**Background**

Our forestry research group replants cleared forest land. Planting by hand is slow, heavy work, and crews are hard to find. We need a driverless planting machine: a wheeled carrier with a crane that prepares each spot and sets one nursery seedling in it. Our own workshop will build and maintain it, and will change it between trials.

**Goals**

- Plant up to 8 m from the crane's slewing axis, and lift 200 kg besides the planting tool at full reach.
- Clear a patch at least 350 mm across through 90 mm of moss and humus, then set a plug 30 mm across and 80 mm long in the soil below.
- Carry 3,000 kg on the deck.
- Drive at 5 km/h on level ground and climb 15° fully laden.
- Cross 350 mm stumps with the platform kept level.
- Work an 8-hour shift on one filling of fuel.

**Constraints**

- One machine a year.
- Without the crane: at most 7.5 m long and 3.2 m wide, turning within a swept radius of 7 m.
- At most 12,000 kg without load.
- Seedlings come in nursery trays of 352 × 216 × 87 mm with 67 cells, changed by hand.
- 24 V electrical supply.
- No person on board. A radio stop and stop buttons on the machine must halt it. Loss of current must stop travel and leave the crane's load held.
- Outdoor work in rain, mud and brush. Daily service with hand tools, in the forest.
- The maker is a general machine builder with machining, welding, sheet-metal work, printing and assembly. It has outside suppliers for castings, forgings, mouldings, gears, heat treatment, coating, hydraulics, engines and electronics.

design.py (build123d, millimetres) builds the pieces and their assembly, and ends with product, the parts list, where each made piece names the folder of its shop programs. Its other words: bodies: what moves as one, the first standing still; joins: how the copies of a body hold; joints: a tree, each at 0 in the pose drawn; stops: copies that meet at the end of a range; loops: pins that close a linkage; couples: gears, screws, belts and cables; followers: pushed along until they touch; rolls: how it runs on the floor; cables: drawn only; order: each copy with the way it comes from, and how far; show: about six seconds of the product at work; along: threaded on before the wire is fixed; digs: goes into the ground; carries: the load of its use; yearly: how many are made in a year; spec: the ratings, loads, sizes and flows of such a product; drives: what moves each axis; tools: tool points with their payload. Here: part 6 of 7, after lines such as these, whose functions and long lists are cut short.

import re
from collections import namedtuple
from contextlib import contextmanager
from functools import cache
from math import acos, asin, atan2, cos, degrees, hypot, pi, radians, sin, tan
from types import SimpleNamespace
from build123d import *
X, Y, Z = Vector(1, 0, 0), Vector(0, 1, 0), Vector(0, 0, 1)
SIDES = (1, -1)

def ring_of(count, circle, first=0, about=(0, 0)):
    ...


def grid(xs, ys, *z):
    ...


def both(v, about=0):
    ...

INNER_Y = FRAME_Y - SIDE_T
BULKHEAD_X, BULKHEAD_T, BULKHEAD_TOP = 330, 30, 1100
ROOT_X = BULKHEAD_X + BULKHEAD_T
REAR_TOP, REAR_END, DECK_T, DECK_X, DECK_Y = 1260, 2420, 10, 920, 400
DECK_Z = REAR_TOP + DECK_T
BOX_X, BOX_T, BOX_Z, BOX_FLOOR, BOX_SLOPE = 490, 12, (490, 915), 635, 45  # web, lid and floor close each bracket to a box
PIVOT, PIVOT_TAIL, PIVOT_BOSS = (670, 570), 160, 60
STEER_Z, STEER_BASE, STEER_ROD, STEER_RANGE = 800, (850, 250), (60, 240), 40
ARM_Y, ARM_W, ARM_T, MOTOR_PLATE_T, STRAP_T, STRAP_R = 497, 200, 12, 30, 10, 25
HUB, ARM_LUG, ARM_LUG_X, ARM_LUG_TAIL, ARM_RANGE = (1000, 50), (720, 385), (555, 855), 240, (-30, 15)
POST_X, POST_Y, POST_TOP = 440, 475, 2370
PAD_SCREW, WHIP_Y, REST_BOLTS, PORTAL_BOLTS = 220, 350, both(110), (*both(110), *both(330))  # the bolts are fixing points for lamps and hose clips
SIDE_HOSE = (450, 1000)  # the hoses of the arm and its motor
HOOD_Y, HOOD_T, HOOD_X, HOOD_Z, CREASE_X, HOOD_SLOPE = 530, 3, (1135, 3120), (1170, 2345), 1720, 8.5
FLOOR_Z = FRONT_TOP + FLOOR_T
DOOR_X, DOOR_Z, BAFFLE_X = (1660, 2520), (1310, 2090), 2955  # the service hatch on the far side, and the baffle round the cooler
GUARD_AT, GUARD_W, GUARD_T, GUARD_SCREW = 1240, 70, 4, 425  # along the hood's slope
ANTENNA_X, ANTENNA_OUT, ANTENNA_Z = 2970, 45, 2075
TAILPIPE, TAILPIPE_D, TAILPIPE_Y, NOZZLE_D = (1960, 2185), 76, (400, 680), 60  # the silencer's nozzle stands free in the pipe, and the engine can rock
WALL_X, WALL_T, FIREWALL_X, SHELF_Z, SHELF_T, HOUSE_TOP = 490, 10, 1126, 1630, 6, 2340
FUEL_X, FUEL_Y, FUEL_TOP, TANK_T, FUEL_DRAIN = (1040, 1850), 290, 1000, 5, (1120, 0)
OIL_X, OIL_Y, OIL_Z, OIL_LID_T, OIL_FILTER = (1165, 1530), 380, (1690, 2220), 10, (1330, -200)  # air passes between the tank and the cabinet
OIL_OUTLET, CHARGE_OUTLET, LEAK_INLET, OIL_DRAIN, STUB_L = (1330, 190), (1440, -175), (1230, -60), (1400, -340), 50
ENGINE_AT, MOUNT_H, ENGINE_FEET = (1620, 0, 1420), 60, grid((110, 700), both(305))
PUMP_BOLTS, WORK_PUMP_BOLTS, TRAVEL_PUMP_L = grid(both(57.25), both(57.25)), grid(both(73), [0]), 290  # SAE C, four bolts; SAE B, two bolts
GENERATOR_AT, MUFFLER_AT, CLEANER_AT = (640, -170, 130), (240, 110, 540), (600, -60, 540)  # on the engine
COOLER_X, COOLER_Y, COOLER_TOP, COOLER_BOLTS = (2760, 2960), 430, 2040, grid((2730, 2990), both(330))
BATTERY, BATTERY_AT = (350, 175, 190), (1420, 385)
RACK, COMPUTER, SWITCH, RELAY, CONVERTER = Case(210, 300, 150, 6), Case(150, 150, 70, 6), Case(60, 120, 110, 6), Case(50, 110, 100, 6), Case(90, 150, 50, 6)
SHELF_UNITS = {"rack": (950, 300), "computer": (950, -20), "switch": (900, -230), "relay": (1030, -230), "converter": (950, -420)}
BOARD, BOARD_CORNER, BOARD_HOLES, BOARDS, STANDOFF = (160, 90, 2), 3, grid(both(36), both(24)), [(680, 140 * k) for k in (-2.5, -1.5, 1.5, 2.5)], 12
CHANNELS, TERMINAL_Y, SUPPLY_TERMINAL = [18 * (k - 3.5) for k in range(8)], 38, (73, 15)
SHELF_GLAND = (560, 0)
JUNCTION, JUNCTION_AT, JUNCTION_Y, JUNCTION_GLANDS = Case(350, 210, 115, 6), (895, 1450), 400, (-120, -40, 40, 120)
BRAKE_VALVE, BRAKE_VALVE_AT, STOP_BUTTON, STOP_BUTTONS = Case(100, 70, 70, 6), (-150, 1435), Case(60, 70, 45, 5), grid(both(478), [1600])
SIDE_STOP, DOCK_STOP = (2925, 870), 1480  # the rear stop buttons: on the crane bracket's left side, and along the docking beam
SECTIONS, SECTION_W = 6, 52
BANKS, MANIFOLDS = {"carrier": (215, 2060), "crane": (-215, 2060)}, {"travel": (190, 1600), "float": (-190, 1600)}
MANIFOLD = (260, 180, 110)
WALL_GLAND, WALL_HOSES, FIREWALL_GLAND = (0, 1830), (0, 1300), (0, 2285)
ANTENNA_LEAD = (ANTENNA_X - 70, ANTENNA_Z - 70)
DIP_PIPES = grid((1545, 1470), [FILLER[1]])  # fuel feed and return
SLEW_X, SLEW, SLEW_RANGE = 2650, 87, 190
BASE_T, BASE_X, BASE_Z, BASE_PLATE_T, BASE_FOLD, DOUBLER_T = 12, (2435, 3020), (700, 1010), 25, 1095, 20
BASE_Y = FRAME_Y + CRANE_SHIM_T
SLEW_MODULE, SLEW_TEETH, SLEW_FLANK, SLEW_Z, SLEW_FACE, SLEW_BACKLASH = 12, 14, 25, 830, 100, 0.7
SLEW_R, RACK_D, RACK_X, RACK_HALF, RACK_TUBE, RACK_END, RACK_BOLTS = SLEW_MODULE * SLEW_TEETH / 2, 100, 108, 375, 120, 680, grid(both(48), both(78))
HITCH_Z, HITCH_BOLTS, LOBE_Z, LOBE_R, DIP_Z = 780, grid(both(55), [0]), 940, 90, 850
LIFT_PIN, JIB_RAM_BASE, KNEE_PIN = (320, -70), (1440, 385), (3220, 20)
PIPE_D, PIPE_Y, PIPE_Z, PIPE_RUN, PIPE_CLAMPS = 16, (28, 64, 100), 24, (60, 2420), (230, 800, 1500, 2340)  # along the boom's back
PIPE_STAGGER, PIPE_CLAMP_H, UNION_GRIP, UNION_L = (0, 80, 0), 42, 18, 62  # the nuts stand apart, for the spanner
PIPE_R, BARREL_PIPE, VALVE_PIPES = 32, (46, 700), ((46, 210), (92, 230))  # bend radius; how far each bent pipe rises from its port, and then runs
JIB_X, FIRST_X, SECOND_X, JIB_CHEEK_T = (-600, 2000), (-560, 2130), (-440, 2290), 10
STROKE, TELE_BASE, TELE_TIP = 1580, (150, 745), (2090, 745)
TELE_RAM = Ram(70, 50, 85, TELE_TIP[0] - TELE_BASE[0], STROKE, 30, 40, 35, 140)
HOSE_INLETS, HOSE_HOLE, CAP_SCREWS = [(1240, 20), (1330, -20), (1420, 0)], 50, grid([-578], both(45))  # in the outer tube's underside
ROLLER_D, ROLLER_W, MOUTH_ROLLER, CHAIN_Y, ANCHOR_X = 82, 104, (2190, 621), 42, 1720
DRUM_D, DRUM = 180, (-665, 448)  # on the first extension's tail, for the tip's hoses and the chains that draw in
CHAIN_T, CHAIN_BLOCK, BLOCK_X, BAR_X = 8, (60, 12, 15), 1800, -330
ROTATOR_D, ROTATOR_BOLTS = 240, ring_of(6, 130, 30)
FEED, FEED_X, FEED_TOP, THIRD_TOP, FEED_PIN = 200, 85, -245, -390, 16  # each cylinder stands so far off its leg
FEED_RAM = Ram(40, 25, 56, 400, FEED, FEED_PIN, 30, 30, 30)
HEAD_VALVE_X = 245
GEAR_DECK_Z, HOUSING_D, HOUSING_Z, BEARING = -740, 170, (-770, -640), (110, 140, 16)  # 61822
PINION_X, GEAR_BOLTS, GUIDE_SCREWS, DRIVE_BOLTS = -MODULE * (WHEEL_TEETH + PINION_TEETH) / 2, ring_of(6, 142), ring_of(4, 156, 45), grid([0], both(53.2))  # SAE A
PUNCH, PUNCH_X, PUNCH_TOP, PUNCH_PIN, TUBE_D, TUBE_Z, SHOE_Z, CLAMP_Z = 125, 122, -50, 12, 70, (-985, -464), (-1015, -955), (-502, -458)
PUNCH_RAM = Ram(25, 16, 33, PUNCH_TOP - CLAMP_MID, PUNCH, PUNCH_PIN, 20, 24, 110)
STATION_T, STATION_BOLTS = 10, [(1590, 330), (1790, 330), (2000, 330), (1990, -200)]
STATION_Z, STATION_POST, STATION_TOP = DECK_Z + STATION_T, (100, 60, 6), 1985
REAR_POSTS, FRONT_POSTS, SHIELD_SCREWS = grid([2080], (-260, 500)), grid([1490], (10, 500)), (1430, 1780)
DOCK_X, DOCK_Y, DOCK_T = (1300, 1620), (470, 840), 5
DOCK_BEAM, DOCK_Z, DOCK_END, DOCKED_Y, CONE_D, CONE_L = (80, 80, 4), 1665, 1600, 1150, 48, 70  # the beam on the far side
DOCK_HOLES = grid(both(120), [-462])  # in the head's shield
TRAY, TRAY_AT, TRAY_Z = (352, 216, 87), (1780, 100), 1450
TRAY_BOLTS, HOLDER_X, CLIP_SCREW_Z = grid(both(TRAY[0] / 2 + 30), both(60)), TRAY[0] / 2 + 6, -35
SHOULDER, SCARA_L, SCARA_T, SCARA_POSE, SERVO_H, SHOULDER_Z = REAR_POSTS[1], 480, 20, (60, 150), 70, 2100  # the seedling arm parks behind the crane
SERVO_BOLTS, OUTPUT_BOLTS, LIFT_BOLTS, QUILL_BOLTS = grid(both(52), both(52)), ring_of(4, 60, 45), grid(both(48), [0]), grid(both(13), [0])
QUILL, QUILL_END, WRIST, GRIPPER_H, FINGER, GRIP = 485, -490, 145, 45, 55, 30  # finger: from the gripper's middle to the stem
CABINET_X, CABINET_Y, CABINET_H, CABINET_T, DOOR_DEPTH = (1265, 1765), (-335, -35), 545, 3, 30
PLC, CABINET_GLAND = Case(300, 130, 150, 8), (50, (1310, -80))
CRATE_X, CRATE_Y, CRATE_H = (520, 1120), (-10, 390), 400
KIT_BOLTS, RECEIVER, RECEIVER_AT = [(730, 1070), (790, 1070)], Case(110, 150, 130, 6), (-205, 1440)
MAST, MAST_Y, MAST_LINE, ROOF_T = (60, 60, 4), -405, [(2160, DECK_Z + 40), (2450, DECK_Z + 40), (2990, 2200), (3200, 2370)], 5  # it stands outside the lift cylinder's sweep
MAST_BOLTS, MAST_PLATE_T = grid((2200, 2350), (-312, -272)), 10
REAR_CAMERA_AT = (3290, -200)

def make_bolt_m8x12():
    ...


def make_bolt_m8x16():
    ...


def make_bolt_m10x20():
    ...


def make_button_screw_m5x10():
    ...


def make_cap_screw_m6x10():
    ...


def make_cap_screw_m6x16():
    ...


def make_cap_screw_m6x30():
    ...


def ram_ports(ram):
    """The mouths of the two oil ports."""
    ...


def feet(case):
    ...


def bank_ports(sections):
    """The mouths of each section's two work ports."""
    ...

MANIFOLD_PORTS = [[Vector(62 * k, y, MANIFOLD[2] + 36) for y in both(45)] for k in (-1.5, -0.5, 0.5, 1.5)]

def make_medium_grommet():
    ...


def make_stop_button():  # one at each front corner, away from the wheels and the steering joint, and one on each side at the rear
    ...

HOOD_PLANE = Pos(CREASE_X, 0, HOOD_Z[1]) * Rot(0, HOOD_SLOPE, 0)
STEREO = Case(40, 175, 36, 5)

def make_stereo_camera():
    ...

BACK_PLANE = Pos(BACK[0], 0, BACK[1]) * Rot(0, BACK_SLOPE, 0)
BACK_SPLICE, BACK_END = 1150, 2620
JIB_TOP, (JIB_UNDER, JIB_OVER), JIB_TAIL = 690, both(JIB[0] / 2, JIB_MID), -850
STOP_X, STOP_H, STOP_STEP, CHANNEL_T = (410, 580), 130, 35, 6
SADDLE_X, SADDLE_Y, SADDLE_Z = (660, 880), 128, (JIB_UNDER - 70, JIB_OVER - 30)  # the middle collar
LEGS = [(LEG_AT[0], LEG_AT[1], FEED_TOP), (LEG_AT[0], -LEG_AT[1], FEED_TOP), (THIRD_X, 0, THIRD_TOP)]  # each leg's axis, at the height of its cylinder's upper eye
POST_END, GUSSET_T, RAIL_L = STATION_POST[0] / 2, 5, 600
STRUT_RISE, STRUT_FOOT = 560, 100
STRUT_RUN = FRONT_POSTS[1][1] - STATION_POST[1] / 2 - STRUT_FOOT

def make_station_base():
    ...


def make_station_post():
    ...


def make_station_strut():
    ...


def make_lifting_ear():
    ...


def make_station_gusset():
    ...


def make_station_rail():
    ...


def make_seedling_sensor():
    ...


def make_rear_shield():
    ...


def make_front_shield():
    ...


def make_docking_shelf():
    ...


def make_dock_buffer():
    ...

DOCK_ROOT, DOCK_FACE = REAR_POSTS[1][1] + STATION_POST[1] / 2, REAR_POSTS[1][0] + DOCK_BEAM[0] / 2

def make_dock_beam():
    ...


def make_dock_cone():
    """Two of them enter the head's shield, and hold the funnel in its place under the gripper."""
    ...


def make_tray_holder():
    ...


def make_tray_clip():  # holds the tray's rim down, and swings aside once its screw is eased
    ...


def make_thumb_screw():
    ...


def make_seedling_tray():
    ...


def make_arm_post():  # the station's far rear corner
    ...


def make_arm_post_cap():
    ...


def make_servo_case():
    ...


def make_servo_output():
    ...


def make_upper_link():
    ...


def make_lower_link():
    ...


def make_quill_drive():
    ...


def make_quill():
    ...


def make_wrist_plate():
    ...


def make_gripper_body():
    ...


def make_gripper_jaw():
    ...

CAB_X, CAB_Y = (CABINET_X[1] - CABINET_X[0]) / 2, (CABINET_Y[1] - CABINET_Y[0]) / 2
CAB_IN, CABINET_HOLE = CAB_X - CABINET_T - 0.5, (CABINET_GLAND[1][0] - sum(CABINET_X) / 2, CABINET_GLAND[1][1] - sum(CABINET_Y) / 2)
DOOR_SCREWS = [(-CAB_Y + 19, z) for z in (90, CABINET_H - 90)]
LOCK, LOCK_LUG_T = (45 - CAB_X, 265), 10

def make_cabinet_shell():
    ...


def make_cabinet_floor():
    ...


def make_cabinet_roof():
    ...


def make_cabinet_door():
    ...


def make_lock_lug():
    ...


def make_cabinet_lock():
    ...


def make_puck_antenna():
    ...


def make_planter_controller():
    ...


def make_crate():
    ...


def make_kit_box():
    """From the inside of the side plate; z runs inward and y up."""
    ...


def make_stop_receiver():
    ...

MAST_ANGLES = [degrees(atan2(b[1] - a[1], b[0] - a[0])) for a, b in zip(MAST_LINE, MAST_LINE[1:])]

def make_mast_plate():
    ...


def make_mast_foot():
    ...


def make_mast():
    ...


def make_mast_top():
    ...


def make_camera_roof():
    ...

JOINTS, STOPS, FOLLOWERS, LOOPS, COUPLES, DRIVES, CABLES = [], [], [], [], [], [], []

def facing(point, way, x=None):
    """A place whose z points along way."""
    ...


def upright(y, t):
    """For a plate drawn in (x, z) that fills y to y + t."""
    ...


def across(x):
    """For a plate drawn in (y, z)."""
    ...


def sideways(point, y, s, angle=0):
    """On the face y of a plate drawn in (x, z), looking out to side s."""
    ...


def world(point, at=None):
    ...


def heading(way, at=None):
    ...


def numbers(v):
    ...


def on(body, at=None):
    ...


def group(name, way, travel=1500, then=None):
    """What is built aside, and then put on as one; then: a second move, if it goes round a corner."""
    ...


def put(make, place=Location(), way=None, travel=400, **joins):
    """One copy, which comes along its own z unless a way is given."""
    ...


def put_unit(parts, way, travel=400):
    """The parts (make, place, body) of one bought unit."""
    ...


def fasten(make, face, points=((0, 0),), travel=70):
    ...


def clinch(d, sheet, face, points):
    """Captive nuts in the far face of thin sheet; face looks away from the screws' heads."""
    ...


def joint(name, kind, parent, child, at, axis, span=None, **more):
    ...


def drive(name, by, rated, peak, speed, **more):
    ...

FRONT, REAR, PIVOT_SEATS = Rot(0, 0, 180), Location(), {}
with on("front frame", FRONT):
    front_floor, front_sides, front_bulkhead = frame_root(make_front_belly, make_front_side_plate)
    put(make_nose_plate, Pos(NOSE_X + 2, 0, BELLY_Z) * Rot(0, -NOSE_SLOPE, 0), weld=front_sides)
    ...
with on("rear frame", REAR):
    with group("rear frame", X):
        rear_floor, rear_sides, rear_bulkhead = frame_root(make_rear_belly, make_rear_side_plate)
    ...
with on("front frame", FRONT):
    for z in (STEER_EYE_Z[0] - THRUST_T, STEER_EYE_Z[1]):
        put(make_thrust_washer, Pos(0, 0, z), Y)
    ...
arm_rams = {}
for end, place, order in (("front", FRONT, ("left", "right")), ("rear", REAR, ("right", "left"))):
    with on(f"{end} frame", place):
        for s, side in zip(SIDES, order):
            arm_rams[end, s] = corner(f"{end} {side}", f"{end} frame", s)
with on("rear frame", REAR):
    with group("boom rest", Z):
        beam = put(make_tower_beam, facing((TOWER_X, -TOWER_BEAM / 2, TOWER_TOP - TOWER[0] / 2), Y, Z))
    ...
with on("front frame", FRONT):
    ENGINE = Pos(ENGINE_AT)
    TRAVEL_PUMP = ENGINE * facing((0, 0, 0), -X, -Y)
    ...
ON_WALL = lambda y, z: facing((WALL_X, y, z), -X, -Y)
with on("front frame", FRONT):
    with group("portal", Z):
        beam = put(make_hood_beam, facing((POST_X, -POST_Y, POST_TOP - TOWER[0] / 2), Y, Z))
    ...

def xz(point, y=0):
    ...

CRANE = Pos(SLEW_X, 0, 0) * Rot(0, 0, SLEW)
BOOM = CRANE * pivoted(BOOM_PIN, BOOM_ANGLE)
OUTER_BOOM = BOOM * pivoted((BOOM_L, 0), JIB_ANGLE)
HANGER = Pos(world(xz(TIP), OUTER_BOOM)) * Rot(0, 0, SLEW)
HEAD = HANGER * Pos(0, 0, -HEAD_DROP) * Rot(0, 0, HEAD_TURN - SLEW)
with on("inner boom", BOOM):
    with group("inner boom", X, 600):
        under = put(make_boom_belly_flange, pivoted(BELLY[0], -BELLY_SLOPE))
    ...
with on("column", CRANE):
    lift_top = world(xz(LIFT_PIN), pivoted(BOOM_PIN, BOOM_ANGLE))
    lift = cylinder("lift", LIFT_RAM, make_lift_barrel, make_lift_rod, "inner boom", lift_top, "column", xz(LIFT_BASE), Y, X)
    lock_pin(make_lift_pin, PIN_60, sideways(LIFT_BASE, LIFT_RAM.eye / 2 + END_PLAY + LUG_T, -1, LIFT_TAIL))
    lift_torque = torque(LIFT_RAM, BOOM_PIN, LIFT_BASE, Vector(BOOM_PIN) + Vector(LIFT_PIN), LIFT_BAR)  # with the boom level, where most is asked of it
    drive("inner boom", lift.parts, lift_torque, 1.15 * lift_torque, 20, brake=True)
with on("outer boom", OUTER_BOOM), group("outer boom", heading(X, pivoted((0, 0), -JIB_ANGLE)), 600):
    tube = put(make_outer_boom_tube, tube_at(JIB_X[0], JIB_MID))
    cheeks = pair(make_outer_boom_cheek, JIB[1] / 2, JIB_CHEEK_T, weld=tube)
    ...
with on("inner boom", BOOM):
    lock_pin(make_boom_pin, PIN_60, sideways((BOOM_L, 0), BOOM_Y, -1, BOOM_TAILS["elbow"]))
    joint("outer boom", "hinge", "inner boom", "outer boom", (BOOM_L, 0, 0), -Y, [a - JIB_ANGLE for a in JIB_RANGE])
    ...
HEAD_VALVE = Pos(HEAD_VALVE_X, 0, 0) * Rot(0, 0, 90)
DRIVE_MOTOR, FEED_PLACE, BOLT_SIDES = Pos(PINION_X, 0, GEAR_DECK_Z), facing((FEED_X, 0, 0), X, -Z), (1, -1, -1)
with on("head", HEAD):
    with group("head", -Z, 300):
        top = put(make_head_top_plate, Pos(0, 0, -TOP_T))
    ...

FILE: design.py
# seedling station
with on("rear frame", REAR):
    with group("station", Z):
        base = put(make_station_base, Pos(0, 0, DECK_Z))
        rear = [put(make, Pos(*p, STATION_Z), weld=base) for make, p in zip((make_station_post, make_arm_post), REAR_POSTS)]
        front = [put(make_station_post, Pos(*p, STATION_Z) * Rot(0, 0, 180), weld=base) for p in FRONT_POSTS]
        put(make_station_strut, Pos(FRONT_POSTS[0][0], STRUT_FOOT, STATION_Z) * Rot(0, 0, 90) * Rot(0, degrees(atan2(STRUT_RUN, STRUT_RISE)), 0), X, weld=[base, front[1]])
        dock = put(make_docking_shelf, across(DOCK_X[0]), Z, weld=front[1])
        put(make_lifting_ear, sideways((REAR_POSTS[0][0], STATION_TOP), -REAR_POSTS[0][1] + STATION_POST[1] / 2, -1), weld=rear[0])
        put(make_lifting_ear, sideways((FRONT_POSTS[1][0], STATION_TOP - 25), -FRONT_POSTS[1][1] + STATION_POST[1] / 2, -1), weld=front[1])
        dock_beam = put(make_dock_beam, facing((REAR_POSTS[1][0], DOCK_ROOT, DOCK_Z), Y), weld=rear[1])
        for y, _ in DOCK_HOLES:
            put(make_dock_cone, facing((DOCK_FACE, DOCKED_Y + y, DOCK_Z), X), weld=dock_beam)
        dock_stop = facing((DOCK_FACE - DOCK_BEAM[0], DOCK_STOP, DOCK_Z), -X)  # on the tray's side of the beam
        put(make_stop_button, dock_stop)
        fasten(make_button_screw_m5x10, dock_stop * Pos(0, 0, 4), feet(STOP_BUTTON))
        for x, way in ((POST_END, X), (-POST_END - GUSSET_T, -X)):
            put(make_station_gusset, across(REAR_POSTS[0][0] + x), way, weld=rear[0])
        RAIL_END = facing((REAR_POSTS[0][0] - POST_END - GUSSET_T - RAIL_L, REAR_POSTS[0][1] + STATION_POST[1] / 2 + 15, STATION_TOP - 22), X)
        rail = put(make_station_rail, RAIL_END, Y, 100, weld="Station gusset-2")
        put(make_arm_post_cap, Pos(*SHOULDER, SHOULDER_Z - 10), weld=rear[1])
        put(make_seedling_sensor, RAIL_END, -X, clamp=rail)
        for make, posts, s in ((make_rear_shield, REAR_POSTS, 1), (make_front_shield, FRONT_POSTS, -1)):
            face = posts[0][0] + s * POST_END
            put(make, across(min(face, face + 3 * s)), X * s)
            for (_, y) in posts:
                for z in SHIELD_SCREWS:
                    fasten(make_cap_screw_m6x10, facing((face + 3 * s, y, z), X * s))
        lip = degrees(atan2(25, 60))
        put(make_dock_buffer, across(DOCK_X[0]) * Pos(DOCK_Y[1] + 25, STATION_TOP + 60) * Rot(0, 0, -lip) * Pos(-DOCK_T, 0), heading(Y, Rot(90 - lip, 0, 0)), clamp=dock)
    fasten(make_bolt_m10x20, Pos(0, 0, STATION_Z), STATION_BOLTS)
    with group("tray holder", Z, 600):
        holder = put(make_tray_holder, Pos(*TRAY_AT, STATION_Z))
        tray_ends = [Pos(*TRAY_AT, TRAY_Z) * Rot(0, 0, angle) for angle in (0, 180)]
        for end in tray_ends:
            clinch(6, holder, end * facing((HOLDER_X, 0, CLIP_SCREW_Z), -X), [(0, 0)])
    fasten(make_bolt_m8x12, Pos(*TRAY_AT, STATION_Z + 3), TRAY_BOLTS)
    put(make_seedling_tray, Pos(*TRAY_AT, TRAY_Z), rests=holder)
    for end in tray_ends:
        put(make_tray_clip, end, travel=200)
        fasten(make_thumb_screw, end * facing((HOLDER_X + 5, 0, CLIP_SCREW_Z), X), travel=20)
    # seedling arm
    SHOULDER_AT = Pos(*SHOULDER, SHOULDER_Z)
    UPPER = SHOULDER_AT * Rot(0, 0, SCARA_POSE[0]) * Pos(0, 0, SERVO_H)
    ELBOW_AT = UPPER * Pos(SCARA_L, 0, 0) * Rot(180, 0, 0)
    LOWER = UPPER * Pos(SCARA_L, 0, -SERVO_H - SCARA_T) * Rot(0, 0, SCARA_POSE[1])
    QUILL_AT = LOWER * Pos(SCARA_L, 0, SCARA_T)
    WRIST_AT = QUILL_AT * Pos(0, 0, QUILL_END - 15 - 8)
    shoulder = put_unit([(make_servo_case, SHOULDER_AT, "rear frame"), (make_servo_output, UPPER * Pos(0, 0, -SERVO_H), "upper link")], Z)
    fasten(make_cap_screw_m6x16, SHOULDER_AT * Pos(0, 0, 6), SERVO_BOLTS, 100)
    with on("upper link"):
        put(make_upper_link, UPPER)
        fasten(make_cap_screw_m6x30, UPPER * Pos(0, 0, SCARA_T), OUTPUT_BOLTS)
        elbow = put_unit([(make_servo_case, ELBOW_AT, "upper link"), (make_servo_output, ELBOW_AT * Rot(0, 0, -SCARA_POSE[1]), "lower link")], -Z)
        fasten(make_cap_screw_m6x16, ELBOW_AT * Pos(0, 0, 6), SERVO_BOLTS, 100)
    with on("lower link"):
        with group("lower link", -Z, 40):
            put(make_lower_link, LOWER)
            quill = put_unit([(make_quill_drive, QUILL_AT, "lower link"), (make_quill, QUILL_AT, "quill")], Z, 450)
            fasten(make_cap_screw_m6x16, QUILL_AT * Pos(0, 0, 6), LIFT_BOLTS, 130)
            with on("quill"):
                put(make_wrist_plate, WRIST_AT, -Z)
                fasten(make_cap_screw_m6x16, WRIST_AT * Rot(180, 0, 0), QUILL_BOLTS)
                gripper = put_unit([(make_gripper_body, WRIST_AT * Pos(WRIST, 0, 0), "quill"), (make_gripper_jaw, WRIST_AT * Pos(WRIST, 0, 0), "jaw")], -Z)
                fasten(make_cap_screw_m6x16, WRIST_AT * Pos(WRIST, 0, 8), QUILL_BOLTS)
        fasten(make_cap_screw_m6x30, LOWER * Rot(180, 0, 0), OUTPUT_BOLTS)
    joint("seedling shoulder", "hinge", "rear frame", "upper link", UPPER.position, Z, [a - SCARA_POSE[0] for a in (-15, 190)], after={"seedling lift": QUILL})
    joint("seedling elbow", "hinge", "upper link", "lower link", LOWER.position, Z, [a - SCARA_POSE[1] for a in (-15, 158)], after={"seedling lift": QUILL})
    joint("seedling lift", "slide", "lower link", "quill", QUILL_AT.position, Z, (0, QUILL))
    joint("seedling grip", "slide", "quill", "jaw", world((WRIST, 0, -30), WRIST_AT), heading(Y, WRIST_AT), (0, GRIP))
    drive("seedling shoulder", shoulder, 40, 80, 120, brake=True)
    drive("seedling elbow", elbow, 40, 80, 120, brake=True)
    drive("seedling lift", quill, 150, 300, 400, brake=True)
    drive("seedling grip", gripper, 20, 30, 50)

    # cabinet, crate, stop receiver and rear camera
    with on("rear frame", Pos(sum(CABINET_X) / 2, sum(CABINET_Y) / 2, DECK_Z)):
        with group("planter cabinet", -Y, 400):
            shell = put(make_cabinet_shell)
            floor = put(make_cabinet_floor, way=-Z, weld=shell)
            for s in SIDES:
                clinch(5, shell, facing((s * (CAB_IN - CABINET_T), 0, 0), -X * s, -Y * s), [(-s * y, z) for y, z in DOOR_SCREWS])
            put(make_lock_lug, upright(CABINET_T - CAB_Y, LOCK_LUG_T), -Y, weld=shell)
            roof = put(make_cabinet_roof, Pos(0, 0, CABINET_H - CABINET_T), weld=shell)
            put(make_puck_antenna, Pos(0, 0, CABINET_H), glue=roof)
        put(make_medium_grommet, Pos(*CABINET_HOLE, CABINET_T), travel=20, press=[floor, rear_deck])
        put(make_planter_controller, Pos(0, 0, CABINET_T), -Y)
        fasten(make_bolt_m8x16, Pos(0, 0, CABINET_T + 4), feet(PLC))
        put(make_cabinet_door, way=-Y)
        for s in SIDES:
            for y, z in DOOR_SCREWS:
                fasten(make_button_screw_m5x10, facing((s * CAB_X, y, z), X * s))
        fasten(make_cabinet_lock, sideways(LOCK, CAB_Y, -1))
    put(make_crate, Pos(sum(CRATE_X) / 2, sum(CRATE_Y) / 2, DECK_Z), rests=rear_deck)
    KIT = facing(((KIT_BOLTS[0][0] + KIT_BOLTS[1][0]) / 2, -INNER_Y, KIT_BOLTS[0][1]), Y, -X)
    put(make_kit_box, KIT, Z)
    fasten(make_bolt_m10x20, KIT * Pos(0, 0, 6), grid(both(30), [0]))
    RECEIVER_BOX = facing((ROOT_X + 8, RECEIVER_AT[0] + 10, RECEIVER_AT[1]), X)
    put(make_stop_receiver, RECEIVER_BOX, travel=100)
    fasten(make_cap_screw_m6x10, RECEIVER_BOX * Pos(0, 0, 4), feet(RECEIVER), 200)
    REAR_CAMERA = facing((*REAR_CAMERA_AT, MAST_LINE[-1][1]), -Z)
    with group("camera arm", -Y):
        before = put(make_mast_plate, Pos(0, 0, DECK_Z))
        for make, (x, z), angle in zip((make_mast_foot, make_mast, make_mast_top), MAST_LINE, MAST_ANGLES):
            before = put(make, Pos(x, MAST_Y, z) * Rot(0, -angle, 0) * facing((0, 0, 0), X, Z), weld=before)
        put(make_camera_roof, Pos(0, 0, MAST_LINE[-1][1]), weld=before)
        put(make_stereo_camera, REAR_CAMERA)
        fasten(make_button_screw_m5x10, REAR_CAMERA * Pos(0, 0, 4), feet(STEREO))
    fasten(make_bolt_m10x20, Pos(0, 0, DECK_Z + MAST_PLATE_T), MAST_BOLTS)

# ---------------------------------------------------------------- hoses, chains and leads
# Hose ends, tees, plugs, clips and the chafe sleeves at steel edges aren't drawn
HOSE, LEAD, SLEEVE = "black rubber", "#23262b plastic", "#3a3f4c plastic"


def via(body, at):
    return lambda *points: [(body, world(p, at)) for p in points]


def cable(d, finish, *runs, reach=320):
    """Straight runs between the corners given; each corner is rounded as widely as its legs allow."""
    way, through = sum(runs, []), []
    legs = [b[1] - a[1] for a, b in zip(way, way[1:])]
    need = [0] + [tan(radians(a.get_angle(b)) / 2) + 0.01 for a, b in zip(legs, legs[1:])] + [0]
    for k, (body, p) in enumerate(way):
        near = [j for j in (k - 1, k) if 0 <= j < len(legs)]
        cut = min(reach, *(legs[j].length * need[k] / (need[j] + need[j + 1] or 1) for j in near))
        for j in near:
            point = p + legs[j].normalized() * (cut if j == k else -cut)
            if not through or (point - Vector(through[-1][1])).length > 2:
                through.append([body, [round(c, 1) for c in point], numbers(legs[j].normalized())])
    CABLES.append({"d": d, "finish": finish, "through": through})


front, rear, column, on_boom, on_jib, on_head = via("front frame", FRONT), via("rear frame", REAR), via("column", CRANE), via("inner boom", BOOM), via("outer boom", OUTER_BOOM), via("head", HEAD)
boom_back, on_first, on_second, on_rotator = via("inner boom", BOOM * BACK_PLANE), via("first extension", OUTER_BOOM), via("second extension", OUTER_BOOM), via("rotator", HANGER)
carrier_ports, crane_ports = ([[world(end[0][1], FRONT) for end in section] for section in bank] for bank in BANK_PIPES)  # the lower ends of their steel pipes
travel_ports, float_ports = ([[world(p, ON_WALL(*spot)) for p in circuit] for circuit in MANIFOLD_PORTS] for spot in MANIFOLDS.values())
HANG_Z = 1160
lanes = iter([(40 + 28 * (k % 13 - 6), k // 13) for k in range(39)])  # over the steering pin: across, layer


def off_wall(port, out):
    """From a port on the valve wall, out into the gap between the frames."""
    return front(port, port - X * out)


def hanging(port, out):
    """From a port of a manifold, out and down in front of the wall."""
    return off_wall(port, out) + front((port.X - out, port.Y, HANG_Z))


def off_pipe(end, x, z=HANG_Z):
    """From the lower end of a valve's pipe, down past the manifolds."""
    return front(end, end - Z * 50, (x, end.Y, end.Z - 190), (x, end.Y, z))


def over_joint(lane):
    y, layer = lane
    return front((190 - 35 * layer, -y, 1050 + 30 * layer)) + rear((BULKHEAD_X - 60, y, 1130 + 30 * layer))


def into_port(ram, k, out=90):
    return [(ram.body, ram.ports[k] + ram.up * out), (ram.body, ram.ports[k])]


def socket(spot, case, floor=SHELF_Z, rise=90):
    return [(*spot, floor + case.z + 12), (*spot, floor + case.z + 12 + rise)]


SOCKETS = {name: socket(spot, case) for (name, spot), case in zip(SHELF_UNITS.items(), (RACK, COMPUTER, SWITCH, RELAY, CONVERTER))}
from_rack = lambda dy, dz: front(*SOCKETS["rack"], (640, dy, WALL_GLAND[1] + dz), (300, dy, WALL_GLAND[1] + dz))
into_sensor = lambda ram: [(ram.body, ram.ports[0] + ram.along * 60 + ram.up * out) for out in (70, -12)]
brake_port = lambda dy, dz=0: Vector(WALL_X - BRAKE_VALVE.z, BRAKE_VALVE_AT[0] + dy, BRAKE_VALVE_AT[1] + dz)

# the four corners: two motor hoses, brake, case drain, the two hoses of the arm's cylinder, and a lead to the sensor of each
for k, (end, s, side) in enumerate((("rear", -1, "left"), ("front", 1, "left"), ("front", -1, "right"), ("rear", 1, "right"))):
    frame, on_arm, ram = (front, rear)[end == "rear"], via(f"{end} {side} arm", (FRONT, REAR)[end == "rear"] * Pos(PIVOT[0], 0, PIVOT[1])), arm_rams[end, s]
    drain = Vector(395, MANIFOLDS["travel"][0] + 50 - 40 * k, MANIFOLDS["travel"][1] - MANIFOLD[1] / 2)

    def to_side_plate(start, dx, dz):
        x, z = SIDE_HOSE[0] + dx, SIDE_HOSE[1] + dz
        if end == "front":
            return start + front((330 + dx / 2, s * 90, 1260), (x + 10, s * 110, z))
        lane = next(lanes)
        return start + over_joint(lane) + rear((x + 190, lane[0], 1130 + 30 * lane[1]), (x + 90, s * 90, z - 40), (x, s * 230, z))

    lines = [(25, HOSE, (hanging if end == "rear" else off_wall)(port, 80 + 30 * j), 32 * j - 16, -12, 452 + 28 * j, 60 * j - 30, 0) for j, port in enumerate(travel_ports[k])]
    lines += [(12, HOSE, off_wall(brake_port(22 * k - 33, 24), 70 + 14 * k), 0, -36, 432, 0, 45), (12, HOSE, front(drain, drain - Z * 90), -36, 10, 419, 0, -45)]
    lines += [(8, LEAD, from_rack(9 * k - 14, -20), 36, 10, 426, 20, 30)]
    for d, finish, start, dx, dz, y, u, v in lines:
        x, z, drop = SIDE_HOSE[0] + dx, SIDE_HOSE[1] + dz, BOX_X + 75 + dx / 3
        cable(d, finish, to_side_plate(start, dx, dz), frame((x, s * (INNER_Y + 15), z), (x, s * y, z), (drop, s * y, z), (drop, s * y, PIVOT[1] + 110)),
              on_arm((0, s * y, 81), (600, s * y, 90), (HUB[0] + u, s * 428, HUB[1] + v), (HUB[0] + u, s * (ARM_Y + ARM_W / 2 - 70), HUB[1] + v)))
    cable(6, LEAD, to_side_plate(from_rack(9 * k - 14, -12), 0, 40), frame(*((SIDE_HOSE[0], s * y, SIDE_HOSE[1] + 40) for y in (INNER_Y + 15, 415)), (620, s * 415, 1140)), into_sensor(ram))
    for j, port in enumerate(float_ports[k]):
        y = s * (440 + 28 * j)
        cable(16, HOSE, to_side_plate((hanging if end == "rear" else off_wall)(port, 60 + 22 * j), 28 * j - 14, 22), frame((SIDE_HOSE[0] + 28 * j - 14, y, SIDE_HOSE[1] + 22), (600, y, 1100 + 10 * j)), into_port(ram, j, 80 + 25 * j))
        top = Vector(395 + 40 * j, float_ports[k][0].Y, MANIFOLDS["float"][1] + MANIFOLD[1] / 2) + Y * (-24 if k % 2 else 24)
        start, x, z = carrier_ports[k + 1][j], 265 - 20 * j, 1690 - 22 * k
        cable(PIPE_D, "stainless steel", front(start, (start.X, start.Y, z), (x - 45, start.Y, z), (x - 45, top.Y, z), (x - 45, top.Y, 1745 - 20 * j), (top.X, top.Y, 1745 - 20 * j), top), reach=PIPE_R)

# steering: each port feeds the piston side of one cylinder and the rod side of the other
for j, (s, ram) in enumerate(zip(SIDES, steering)):
    cable(16, HOSE, off_pipe(carrier_ports[0][j], 200, 1330), front((230, s * 30, 1220), (440, s * 30, 1130), (742, s * 40, 950)), into_port(ram, 0, 120))
    cable(16, HOSE, off_pipe(carrier_ports[0][1 - j], 180, 1330), front((210, s * 52, 1220), (440, s * 52, 1130), (520, s * 70, 850), (420, s * 128, STEER_Z)), into_port(ram, 1, 58))
    cable(6, LEAD, from_rack(s * 24, 0), front((250, s * 12, 1300), (440, s * 12, 1130), (680, s * 30, 930)), into_sensor(ram))

# pumps, tanks and cooler
for j in (0, 1):
    y, z = MANIFOLDS["travel"][0] - 30 + 60 * j, WALL_HOSES[1] - 20
    cable(32, HOSE, front((1400 + 70 * j, 110, 1480 - 70 * j), (1400 + 70 * j, 225, 1480 - 70 * j), (1000, y, z + 30), (700, y, z), (385, y, z), (450, y, MANIFOLDS["travel"][1] - MANIFOLD[1] / 2)))
for s, (_, z) in zip(SIDES, BANKS.values()):
    cable(25, HOSE, front((ENGINE_AT[0] - TRAVEL_PUMP_L - 270, s * 30, ENGINE_AT[2]), (900, s * 30, ENGINE_AT[2]), (650, s * 14, WALL_HOSES[1]), (375, s * 14, WALL_HOSES[1]), (420, s * 14, 1750), (440, s * 46, z - 40)))
    cable(10, HOSE, front((440, s * 46, z + 30), (395, s * 46, 1950), (395, s * 46, 1750), (350, s * 46, WALL_HOSES[1] + 35), (WALL_X, s * 50, WALL_HOSES[1] + 35), (700, s * 56, WALL_HOSES[1] + 35), (900, s * 20, 1530), (1080, s * 20, 1530)))  # load sense
stub = lambda spot: (*spot, OIL_Z[0] - STUB_L)
cable(54, HOSE, front(stub(OIL_OUTLET), (*OIL_OUTLET, ENGINE_AT[2] + 10), (1170, 105, ENGINE_AT[2])))
cable(32, HOSE, front(stub(CHARGE_OUTLET), (*CHARGE_OUTLET, 1480), (CHARGE_OUTLET[0], -110, 1480)))  # to the travel pump's charge pump
# both banks return through the cooler and the filter; leak oil from the hub motors, the brakes and both pumps' cases goes straight to the tank
RETURN_TEE, LEAK_TEE = (760, -130, WALL_HOSES[1]), (760, -75, WALL_HOSES[1] + 30)
cable(32, HOSE, front((440, -394, BANKS["crane"][1] - 60), (400, -394, 1800), (260, -390, 1560), (260, -380, 1340), (300, -130, WALL_HOSES[1]), RETURN_TEE, (1230, -130, WALL_HOSES[1]), (1400, -205, 1350), (1620, -240, 1570), (2400, -440, 1600), (2600, -380, 1350), (COOLER_X[0], -380, 1350)))
cable(32, HOSE, front((440, 394, BANKS["carrier"][1] - 60), (400, 394, 1800), (260, 390, 1560), (260, 380, 1260), (290, -75, WALL_HOSES[1] - 25), (620, -75, WALL_HOSES[1] - 25), RETURN_TEE))
cable(19, HOSE, front((440, 80, MANIFOLDS["travel"][1] - MANIFOLD[1] / 2), (400, 95, WALL_HOSES[1] + 30), (600, 95, WALL_HOSES[1] + 30), LEAK_TEE, (960, -75, 1560), (*LEAK_INLET, 1560), stub(LEAK_INLET)))
cable(19, HOSE, front((1370, -70, ENGINE_AT[2] + 115), (1370, -70, 1590), (*LEAK_INLET, 1600), stub(LEAK_INLET)))
cable(16, HOSE, front((LEAK_INLET[0], -45, ENGINE_AT[2] + 90), (LEAK_INLET[0], -45, 1580), stub(LEAK_INLET)))
cable(12, HOSE, front((440, 46, BANKS["carrier"][1]), (330, 30, 1950), (300, BRAKE_VALVE_AT[0] + 33, 1500), brake_port(33, -22) - X * 70, brake_port(33, -22)))
cable(12, HOSE, front(brake_port(-33, -22), brake_port(-33, -22) - X * 60, (360, -175, WALL_HOSES[1] + 35), (620, -175, WALL_HOSES[1] + 35), LEAK_TEE))
cable(32, HOSE, front((COOLER_X[0], -380, 1980), (2500, -460, 1980), (1700, -460, 2200), (1560, -330, 2275), (OIL_FILTER[0] + 55, OIL_FILTER[1], OIL_Z[1] + 50)))
cable(50, HOSE, front((ENGINE_AT[0] + 770, 90, ENGINE_AT[2] + 400), (2540, 120, 1880), (2600, 200, 2005), (COOLER_X[0], 250, 2005)))
cable(50, HOSE, front((ENGINE_AT[0] + 780, -130, ENGINE_AT[2] - 110), (2560, -200, 1290), (COOLER_X[0], -280, 1280)))
cable(70, HOSE, front((ENGINE_AT[0] + CLEANER_AT[0], CLEANER_AT[1] + 70, 2100), (ENGINE_AT[0] + CLEANER_AT[0], 290, 2100), (ENGINE_AT[0] + 580, 280, ENGINE_AT[2] + 455)))
cable(60, HOSE, front((ENGINE_AT[0] + 620, 325, ENGINE_AT[2] + 370), (2420, 325, ENGINE_AT[2] + 370), (2580, 380, 1860), (COOLER_X[0], 380, 1860)))  # charge air, from the turbocharger to the cooler
cable(60, HOSE, front((COOLER_X[0], -260, 1960), (2580, -260, 1960), (2420, -185, ENGINE_AT[2] + 400), (ENGINE_AT[0] + 700, -185, ENGINE_AT[2] + 400)))  # and on to the inlet manifold
cable(60, "stainless steel", front((ENGINE_AT[0] + 440, 280, ENGINE_AT[2] + 455), (ENGINE_AT[0] + 440, 280, 2010), (ENGINE_AT[0] + 400, 205, TAILPIPE[1] - 80)))
for k, p in enumerate(DIP_PIPES):
    cable(14, HOSE, front((*p, FUEL_TOP + 35), (*p, 1150), (1600 - 25 * k, -250, 1330), (1680 - 25 * k, -260, 1700 + 30 * k), (1820, -215, ENGINE_AT[2] + 400 + 20 * k)))

# The crane: the bundle is held only at the rear frame's window and at the column's head. Between them 2.9 m of it hang free, past one side of the column, in a loop
# that is drawn as it lies at this slew. It runs straight up at -30 degrees; at either end of the slew it wraps the column by 220 degrees at most, which takes 1.7 m.
SLEEVE_FOOT, SLEEVE_TOP = Vector(3250, 70, 1400), Vector(-210, -130, 2350)
in_sleeve = [Vector(*p) for p in ring_of(9, 62) + ring_of(3, 22)]
IN_THE_SLEEVE = rear(SLEEVE_FOOT, SLEEVE_FOOT + Z * 480) + column((90, -310, 2110), (-130, -270, 2280), SLEEVE_TOP)
cable(90, SLEEVE, IN_THE_SLEEVE)
# from the sleeve to the lift cylinder's rod side and piston side; the loops lie beside the column and follow the barrel up and down
LIFT_LOOPS = column((60, -310, 2130), (70, -290, 1880), (240, -190, 1880)), column((-110, -255, 2260), (-10, -230, 2620))


def to_crane(start):
    y, layer = lane = next(lanes)
    return start + over_joint(lane) + rear((REAR_END - 20, y, 1130 + 30 * layer)), y, layer


def round_the_foot(k):
    out, z, spot = 21 * (k % 4), 1150 + 21 * (k // 4), SLEEVE_FOOT + in_sleeve[k]
    return rear((REAR_END + 20, -190 - out, z), (SLEW_X + 40, -260 - out, z), (2980, -60 - out, z - 50), (spot.X, spot.Y, 1010 + 12 * k), spot)


def up_the_sleeve(d, finish, start, k):
    y, layer = lane = next(lanes)
    cable(d, finish, start, over_joint(lane), rear((REAR_END - 500, y, 1130 + 30 * layer)), round_the_foot(k))


def down_the_boom(k, y):
    spot = SLEEVE_TOP + Vector(0, in_sleeve[k].X, in_sleeve[k].Y)
    return column(spot, spot + Vector(-130, 130 + y / 2, 90), (-330 - 6 * k, y, 2860)) + boom_back((-150, y, PIPE_Z))


def round_the_elbow(y, lane, layer=0):
    """In an arch over the inner boom's back, down between its sides, and in a bight through the yellow stop to the middle collar. Arch and bight pay out as the boom straightens."""
    z = JIB_UNDER - 12 - 20 * layer
    return (boom_back((BACK_END - 30, y, 30), (BACK_END + 50, y, 160), (BACK_END + 180, 0.9 * y, 110)) + on_boom((3090, 0.8 * y, -140))
            + on_jib((STOP_X[0] - 190, lane, z - 50), (SADDLE_X[0] - 40, lane, z)))


def off_the_stop(side, x):
    """Out between the stop and the collar, and up the boom's side."""
    return on_jib((x, side * 150, JIB_UNDER - 20), (x + 110, side * 160, JIB_OVER), (x + 330, side * 70, TELE_BASE[1] + 90))


def to_the_tip(d, inlet, lane, y, tip_y, tip_z):
    """Compact hose and lead, side by side as a band: along the duct and round in it, in through the outer tube's underside, back along the lane, round the drum and through
    the second extension. The drum moves half as fast as the tip, so the band stays taut over the whole stroke, and runs at 95 mm radius or more."""
    x, r, duct = inlet[0], (DRUM_D + d) / 2, JIB_UNDER - 14
    low, high = both(r, DRUM[1])
    return (on_jib((x + 100, lane, duct), (x + 230, lane, duct), (x + 230, y, duct - 12), (x + 62, y, duct - 12), (x - 24, y, low), (x - 60, y, low))
            + on_first((DRUM[0], y, low), (DRUM[0] - r, y, low), (DRUM[0] - r, y, high), (DRUM[0], y, high))
            + on_second((SECOND_X[0], y, high), (SECOND_X[1] - 300, tip_y, tip_z), (SECOND_X[1] + 120, tip_y, tip_z)))


def into_rotator(out, y, z):  # a bow from the tip to the port block, long enough to lie round the hanger when the boom points up
    return on_rotator((out, y, 60), (out, y, z), (ROTATOR_D / 2 + 22, y, z))

for j, s in enumerate(SIDES):
    run, y, layer = to_crane(off_pipe(crane_ports[0][j], 190 - 24 * j))
    cable(16, HOSE, run, rear((2480, s * 250, 1200), (2560, s * 560, 1370), (SLEW_X - RACK_X - 230, s * 640, SLEW_Z + 20), (SLEW_X - RACK_X - RACK_TUBE / 2, s * 640, SLEW_Z)))
    under, x = SLEW_Z - RACK_TUBE / 2, SLEW_X + s * 180  # a cross pipe joins each end of the front barrel to the opposite end of the rear one
    cable(16, "stainless steel", rear((SLEW_X - RACK_X, s * 620, under), (SLEW_X - RACK_X, s * 620, 678 - 20 * j), (x, s * 430, 678 - 20 * j), (x, -s * 430, 678 - 20 * j), (SLEW_X + RACK_X, -s * 620, 678 - 20 * j), (SLEW_X + RACK_X, -s * 620, under)), reach=60)
    for section in range(1, SECTIONS):
        up_the_sleeve(19, HOSE, off_pipe(crane_ports[section][j], 190 - 24 * j, HANG_Z + 20 * section), 2 * section - 2 + j)
    cable(19, HOSE, LIFT_LOOPS[j], into_port(lift, 1 - j))
    cable(19, HOSE, down_the_boom(2 + j, s * 14), boom_back((0, s * 14, 64), (800, s * 14, 64)), on_boom((JIB_RAM_BASE[0] - 60, s * 14 + 30 * j * s, JIB_RAM_BASE[1] + 150)), REACH_PIPE[::-1] if j else into_port(reach, 0, 70))
    for k, (y, shift) in enumerate(zip(PIPE_Y, PIPE_STAGGER)):
        cable(PIPE_D + 3, HOSE, down_the_boom(4 + 2 * k + j, s * y), boom_back((PIPE_RUN[0] + shift + UNION_GRIP - UNION_L, s * y, PIPE_Z)))
    (tele, turn, feed), pipe_end = (s * y for y in PIPE_Y), lambda y: boom_back((PIPE_RUN[1] + PIPE_STAGGER[PIPE_Y.index(abs(y))] + UNION_L - UNION_GRIP, y, PIPE_Z))
    cable(PIPE_D, HOSE, pipe_end(tele), round_the_elbow(tele, s * 30, 1)[:-1], on_jib((STOP_X[1] + 45, s * 30, JIB_UNDER - 50)), off_the_stop(s, STOP_X[1] + 45), TELE_PIPES[j][::-1])
    cable(14, HOSE, pipe_end(turn), round_the_elbow(turn, -s * 66), to_the_tip(14, HOSE_INLETS[j], -s * 66, s * 12.5, s * 10, 500), into_rotator(310, s * 30, -230))
    cable(PIPE_D, HOSE, pipe_end(feed), round_the_elbow(feed, -s * 66, 1), to_the_tip(PIPE_D, HOSE_INLETS[j], -s * 66, s * 28, s * 10, 518), into_rotator(320, s * 30, -290))
    cable(22, HOSE, on_head((s * 14, 63, 37), (s * 14, 230, 40), (330, 400 - s * 14, 130), (400, 330, -70), (HEAD_VALVE_X + s * 22, 240, 50), (HEAD_VALVE_X + s * 22, 84, 50)))
    # trailer couplings beside the hitch
    run, y, layer = to_crane(off_pipe(carrier_ports[5][j], 190 - 24 * j))
    cable(19, HOSE, run, rear((2560, -250, 1230), (2700, -310 - 22 * j, 1330), (3010, -310 - 22 * j, 1090), (3110, -200, 960), (BASE_X[1] + 30, -95, HITCH_Z + 20 + 30 * j)))

    # on the head: feed, scarifier and punch
    feed_port, motor_port, punch_port = (world(section[j], HEAD_VALVE) for section in bank_ports(3))
    for leg in LEGS[:2]:
        port = world(ram_ports(FEED_RAM)[j], Pos(*leg) * FEED_PLACE)
        loop = [(560 + 60 * j, 240, -260), (760 + 40 * j, 0.6 * port.Y + 130, -560 - 60 * j), (port.X + 230, port.Y + 40, port.Z - 100 - 130 * j)] if port.Y > 0 else [(500 + 30 * j, 60, -200), (port.X + 130, port.Y + 50, port.Z - 60)]
        cable(13, HOSE, on_head(feed_port, feed_port + Z * 60, (400, 40 + 20 * j, 150), *loop, port + X * 50, port))
    port = world(ram_ports(FEED_RAM)[j], Pos(*LEGS[2]) * FEED_PLACE)
    cable(13, HOSE, on_head(feed_port, feed_port + Z * 75, (390, s * 20, 150), (370, s * 60, -330), (140, s * 98, -380), (-130, s * 135, -400), (-170, s * 100, port.Z + 20), (-180, 0, port.Z), port))
    cable(16, HOSE, on_head(motor_port, motor_port + Z * 90, (420, s * 20, 170), (400, s * 70, -520), (140, s * 100, -560), (-20, s * 100, -560), (PINION_X, s * 150, GEAR_DECK_Z + 130), (PINION_X, s * 46, GEAR_DECK_Z + 120)))
    port = world(ram_ports(PUNCH_RAM)[j], PUNCH_PLACE)
    cable(10, HOSE, on_head(punch_port, punch_port + Z * 60, (385 + 20 * j, 50, 160), (385 + 20 * j, 0, port.Z), port))

    # the telescope's leaf chains, drawn round: one draws the second extension out, the other back
    over, round_drum = (ROLLER_D + CHAIN_T) / 2, (DRUM_D + CHAIN_T) / 2
    wrap = lambda roller, out: [(roller[0] + out, s * CHAIN_Y, roller[1] + dz) for dz in (out, -out)]
    lower = lambda x: (x, s * CHAIN_Y, MOUTH_ROLLER[1] - over)
    cable(CHAIN_T, "blackened steel", on_jib((ANCHOR_X, s * CHAIN_Y, MOUTH_ROLLER[1] + over)), on_first(*wrap(MOUTH_ROLLER, over), lower(FIRST_X[1] - 200)), on_second(lower(BAR_X + 40)), reach=over)
    cable(CHAIN_T, "blackened steel", on_jib((BLOCK_X, s * CHAIN_Y, DRUM[1] - round_drum - 5)), on_first(*wrap(DRUM, -round_drum)), on_second((SECOND_X[0] - CHAIN_BLOCK[0], s * CHAIN_Y, DRUM[1] + round_drum)), reach=round_drum)

# leads: supply
gland = lambda k: [(JUNCTION_AT[0] + JUNCTION_GLANDS[k], JUNCTION_Y + 45, z) for z in (1240, JUNCTION_AT[1] - JUNCTION.y / 2 - 20)]
post = lambda s, end: [(BATTERY_AT[0] + 140 * end, s * BATTERY_AT[1] + 55, FLOOR_Z + BATTERY[2] + 21 + z) for z in (0, 70)]
cable(14, "red plastic", front(*post(1, -1), (1190, 235, 1540), (1060, 235, 1500), (1005, 290, 1240), *gland(3)))  # the only cable on plus goes to the isolator
cable(14, LEAD, front(*post(-1, -1), (1200, -235, 1560), (1130, -120, 1575), (960, 150, 1585), (855, 290, 1240), *gland(1)))
cable(14, LEAD, front(*post(1, 1), (1560, 200, 1640), (1560, -200, 1640), *post(-1, 1)[::-1]))
cable(14, "red plastic", front(*gland(2)[::-1], (935, 290, 1240), (1000, 180, 1560), (1200, 100, 1575), (1330, 50, 1660), (1580, -100, 1665), (1700, -340, 1500), (ENGINE_AT[0] + 160, -265, ENGINE_AT[2] - 30)))  # isolator and main fuse to the starter
cable(10, "red plastic", front((ENGINE_AT[0] + 300, -265, ENGINE_AT[2] - 30), (1990, -330, 1400), (2090, -260, 1550), (ENGINE_AT[0] + GENERATOR_AT[0] - 80, -250, 1550)))  # generator
cable(12, LEAD, front(*post(-1, -1), (1400, -330, 1560), (1600, -320, 1500), (ENGINE_AT[0] + 40, -205, 1510)))  # the engine's earth
from_box = lambda k: [*gland(0)[::-1], (775, 250, 1240), (SHELF_GLAND[0] + 12 * k, 20, 1480), (SHELF_GLAND[0] + 12 * k, 20, 1900)]
for k, name in enumerate(("rack", "relay", "converter", "switch")):
    cable(9, LEAD, front(*from_box(k - 1.5), *SOCKETS[name][::-1]))
for a, b in (("converter", "computer"), ("computer", "switch"), ("rack", "switch"), ("rack", "relay")):
    cable(7, LEAD, front(*SOCKETS[a], *SOCKETS[b][::-1]))

# leads: the driver boards, and the coils that they feed
to_wall = lambda dy, dz: [(620, WALL_GLAND[0] + dy, WALL_GLAND[1] + dz), (430, WALL_GLAND[0] + dy, WALL_GLAND[1] + dz)]
BOARD_TOP = SHELF_Z + STANDOFF + BOARD[2]
knot_of = lambda board, z: [(board[0], board[1] - TERMINAL_Y, level) for level in (BOARD_TOP + 80, z)]  # where a board's eight pairs meet
for k, (x, y) in enumerate(BOARDS):
    terminal = lambda u, v: [(x + u, y + v, BOARD_TOP + z) for z in (10, 170)]
    cable(7, LEAD, front(*SOCKETS["relay"], *terminal(*SUPPLY_TERMINAL)[::-1]))
    cable(7, LEAD, front(*SOCKETS["rack"], *terminal(0, TERMINAL_Y)[::-1]), reach=60)
    for u in CHANNELS:
        cable(3, LEAD, front(*((x + u, y - TERMINAL_Y, BOARD_TOP + z) for z in (10, 35)), *knot_of((x, y), BOARD_TOP + 60)[::-1]))
    cable(9, LEAD, front(*knot_of((x, y), BOARD_TOP + 170), *to_wall(11 * k - 16, 12), (434, 0.72 * y, 1890), (434, 0.72 * y, BANKS["crane"][1] - 125)), reach=45)
for spot in MANIFOLDS.values():
    cable(7, LEAD, front(*knot_of(BOARDS[0], 1790), *to_wall(spot[0] / 20, 24), (425, spot[0] * 0.63, 1830), (425, spot[0] * 0.63, spot[1] + 160)))
cable(7, LEAD, front(*knot_of(BOARDS[3], 1790), (SHELF_GLAND[0], -15, 1790), (SHELF_GLAND[0], -15, 1570), (1250, 0, 1575), (ENGINE_AT[0] - 220, 0, 1570)))  # travel pump

cable(7, LEAD, front(*knot_of(BOARDS[1], 1790), *to_wall(-20, 14), (340, -20, 1760), (320, BRAKE_VALVE_AT[0], BRAKE_VALVE_AT[1]), brake_port(0) - X * 12))

# leads: the engine's control unit gets its supply from the safety relay, and start and speed from the rack
for k, name in enumerate(("relay", "rack")):
    x = SHELF_GLAND[0] + 20 * k - 10
    cable(8, LEAD, front(*SOCKETS[name], (x, -8, 1860), (x, -8, 1560 - 15 * k), (1130, -150 - 12 * k, 1575), (1300, -130 - 12 * k, 1610), (1620, -130 - 12 * k, 1665), (1950 + 40 * k, -310, 1680), (1950 + 40 * k, -205, 1650)), reach=90)

# leads: antennas and cameras
under_hood = lambda dy, unit="computer": [*SOCKETS[unit], (1000, dy, FIREWALL_GLAND[1]), (FIREWALL_X - 20, dy, FIREWALL_GLAND[1]), (1480, dy, 2305), (1760, dy - 170, 2305), (2200, dy - 170, 2245)]  # away from the silencer
for s in SIDES:
    x, z = ANTENNA_LEAD
    cable(6, LEAD, front(*under_hood(s * 9), (2550, s * 470, 2185), (x, s * 470, z), (x, s * (HOOD_Y + 70), z), (ANTENNA_X - 40, s * (HOOD_Y + ANTENNA_OUT), ANTENNA_Z + 130), (ANTENNA_X - 40, s * (HOOD_Y + ANTENNA_OUT), ANTENNA_Z + 194)), reach=60)
    cable(5, LEAD, front(*SOCKETS["switch"], *to_wall(s * 12, 22), (330, s * 20, 1950), (350, s * (WHIP_Y - 80), POST_TOP + 30), (POST_X - 20, s * WHIP_Y, POST_TOP + 10)), reach=90)
    cable(6, LEAD, front(*under_hood(s * 12, "relay"), (2500, s * 480, 2140), (BAFFLE_X - 60, s * 465, 1228), (BAFFLE_X + 70, s * 465, 1228), (HOOD_X[1] - 60, s * STOP_BUTTONS[1][0], STOP_BUTTONS[1][1]), (HOOD_X[1], s * STOP_BUTTONS[1][0], STOP_BUTTONS[1][1])), reach=40)
cable(6, LEAD, front(*under_hood(0)), via("front frame", FRONT * HOOD_PLANE)((GUARD_AT - 70, 0, -40), (GUARD_AT - 70, 0, 22), (GUARD_AT - STEREO.x / 2, 0, 22)), reach=20)


def to_rear(start, k):
    y, layer = lane = next(lanes)
    return front(*start, *to_wall(10 * k - 15, -8), (250, 10 * k - 15, 1700)) + over_joint(lane), y, 1130 + 30 * layer


run, y, z = to_rear(SOCKETS["computer"], 0)
cable(8, LEAD, run, rear((REAR_END + 40, y, z), (2520, MAST_Y + 40, 1420), (MAST_LINE[2][0], MAST_Y + 40, MAST_LINE[2][1]), (3160, MAST_Y + 50, 2320), (REAR_CAMERA_AT[0] - 90, REAR_CAMERA_AT[1], 2350), (REAR_CAMERA_AT[0] - STEREO.x / 2, REAR_CAMERA_AT[1], 2350)), reach=80)
run, y, z = to_rear(SOCKETS["relay"], 1)
cable(8, LEAD, run, rear((560, -60, z), (440, RECEIVER_AT[0] + 10, 1270), (440, RECEIVER_AT[0] + 10, RECEIVER_AT[1] - RECEIVER.y / 2)))
# the two rear stop buttons are in series with the receiver's own
from_receiver = lambda dy: [(440, RECEIVER_AT[0] + dy, level) for level in (RECEIVER_AT[1] - RECEIVER.y / 2, 1290)]
beside_beam = DOCK_FACE - DOCK_BEAM[0] - 10
cable(6, LEAD, rear(*from_receiver(25), (780, -34, 1322), (900, 8, 1322), (1240, 8, 1332), (1560, 330, 1332), (beside_beam, 575, 1340), (beside_beam, 575, DOCK_Z), (beside_beam, DOCK_STOP - STOP_BUTTON.x / 2, DOCK_Z)), reach=60)
cable(6, LEAD, rear(*from_receiver(-5), (760, -230, 1200), (1000, -275, 1125), (2450, -275, 1125), (SIDE_STOP[0], -330, 1080), (SIDE_STOP[0], -330, SIDE_STOP[1]), (SIDE_STOP[0], -BASE_Y - BASE_T, SIDE_STOP[1])), reach=40)

# leads: the planter
PLC_TOP = socket((sum(CABINET_X) / 2, sum(CABINET_Y) / 2), PLC, DECK_Z + CABINET_T)
under_plc = lambda dx, dy: [(CABINET_GLAND[1][0] + dx, CABINET_GLAND[1][1] + dy, z) for z in (1170, REAR_TOP - 10, PLC_TOP[1][2])]
run, y, z = to_rear(SOCKETS["relay"], 2)
cable(10, LEAD, run, rear((1100, y, z), *under_plc(-6, 0), *PLC_TOP[::-1]))
run, y, z = to_rear(SOCKETS["switch"], 3)
cable(6, LEAD, run, rear((1100, y, z), *under_plc(-6, -10), *PLC_TOP[::-1]))
to_post = rear(*PLC_TOP, *under_plc(6, 5)[::-1], (1275, 300, 1170), (1000, 300, 1200), (780, -34, 1200), (780, -34, 1310), (900, 8, 1310), (1240, 8, 1320), (1560, 330, 1320), (SHOULDER[0] - 70, SHOULDER[1] - 10, 1330))
cable(9, LEAD, to_post, rear((SHOULDER[0] - 90, SHOULDER[1], SHOULDER_Z + 30), (SHOULDER[0] - 52, SHOULDER[1], SHOULDER_Z + 35)), reach=90)
upper, lower = via("upper link", UPPER), via("lower link", LOWER)
cable(7, LEAD, rear((SHOULDER[0] - 50, SHOULDER[1] - 14, SHOULDER_Z + 40), (SHOULDER[0] - 130, SHOULDER[1] - 30, SHOULDER_Z + 60)), upper((0, 60, 110), (190, 0, 70), (190, 0, -35), (SCARA_L - 52, 0, -35)))
cable(7, LEAD, upper((SCARA_L + 52, 0, -40), (SCARA_L + 140, 0, -40)), lower((0, -150, 30), (300, -70, 70), (SCARA_L - 36, 0, 80)))
cable(6, LEAD, lower((SCARA_L + 36, 0, 80), (SCARA_L + 130, 0, 80)), via("quill", WRIST_AT)((WRIST, -75, 200), (WRIST, -75, -20), (WRIST, -28, -20)))
cable(5, LEAD, rear(*PLC_TOP, (*PLC_TOP[0][:2], DECK_Z + CABINET_H - 12)))  # puck antenna
sensor = RAIL_END.position + Vector(10, 0, 0)
cable(6, LEAD, rear(*PLC_TOP, *under_plc(4, -8)[::-1], (850, -130, 1190), (850, -130, 1330), (1180, -120, 1330), (1190, -190, 1900), sensor + Vector(-25, 0, 35)), reach=90)
# leads: the crane's position sensors to the rack; that of the booms branches in the sleeve
run, y, layer = to_crane(from_rack(-22, -8))
cable(6, LEAD, run, rear((2470, 270, 1200), (2530, 560, 1370), (SLEW_X - RACK_X - 200, 560, SLEW_Z + 20), (SLEW_X - RACK_X - RACK_TUBE / 2, 560, SLEW_Z)))
up_the_sleeve(10, LEAD, from_rack(15, -8), 10)
cable(6, LEAD, LIFT_LOOPS[1], into_sensor(lift))
cable(8, LEAD, down_the_boom(10, 0), boom_back((900, 0, 12)), on_boom((JIB_RAM_BASE[0] - 42, 0, JIB_RAM_BASE[1])))
port = xz(TELE_BASE) + ram_ports(TELE_RAM)[0] + X * 60
cable(6, LEAD, down_the_boom(10, 0), boom_back((900, 6, 5), (BACK_END - 160, 0, 5)), round_the_elbow(-10, -10, 1)[:-1], on_jib((STOP_X[1] + 20, -10, JIB_UNDER - 50), (STOP_X[1] + 20, -112, JIB_UNDER - 30), (STOP_X[1] + 20, -108, JIB_TOP + 30), port + Vector(60, -50, 20), port - Z * 12), reach=60)

# leads: supply and bus from the planter's controller to the rotator's encoder and slip ring, and from its shaft to the head's valve, sensors and camera
to_sleeve = rear(*PLC_TOP, *under_plc(-4, 8)[::-1]) + round_the_foot(11)[:-1]
cable(10, LEAD, to_sleeve, IN_THE_SLEEVE[:-1], down_the_boom(11, 110), boom_back((120, 110, 60), (700, 110, 60), (1000, 60, 50), (1400, 110, 56), (BACK_END - 160, 110, 56)), round_the_elbow(60, 48), to_the_tip(10, HOSE_INLETS[2], 48, 0, 0, 482), into_rotator(300, 0, -260))
cable(10, LEAD, on_head((46, 46, 37), (130, 200, 50), (330, 260, 190), (HEAD_VALVE_X + 190, 52, 56), (HEAD_VALVE_X + 125, 52, 56)))
for x, y, z in LEGS:
    sensor = Vector(x + FEED_X + FEED_RAM.tube / 2, y, z - 110)
    cable(5, LEAD, on_head((HEAD_VALVE_X + 125, y / 4 + 6, 46), (420, y / 3 + 20, 20), *([(400, y, sensor.Z)] if y else [(380, 70, -350), (120, 105, -410), (-150, 120, -430), (-170, 0, sensor.Z)]), sensor))
cable(5, LEAD, on_head((HEAD_VALVE_X + 125, -10, 40), (430, -30, 20), (400, -30, PUNCH_TOP - 100), (PUNCH_X + PUNCH_RAM.tube / 2, 0, PUNCH_TOP - 100)))
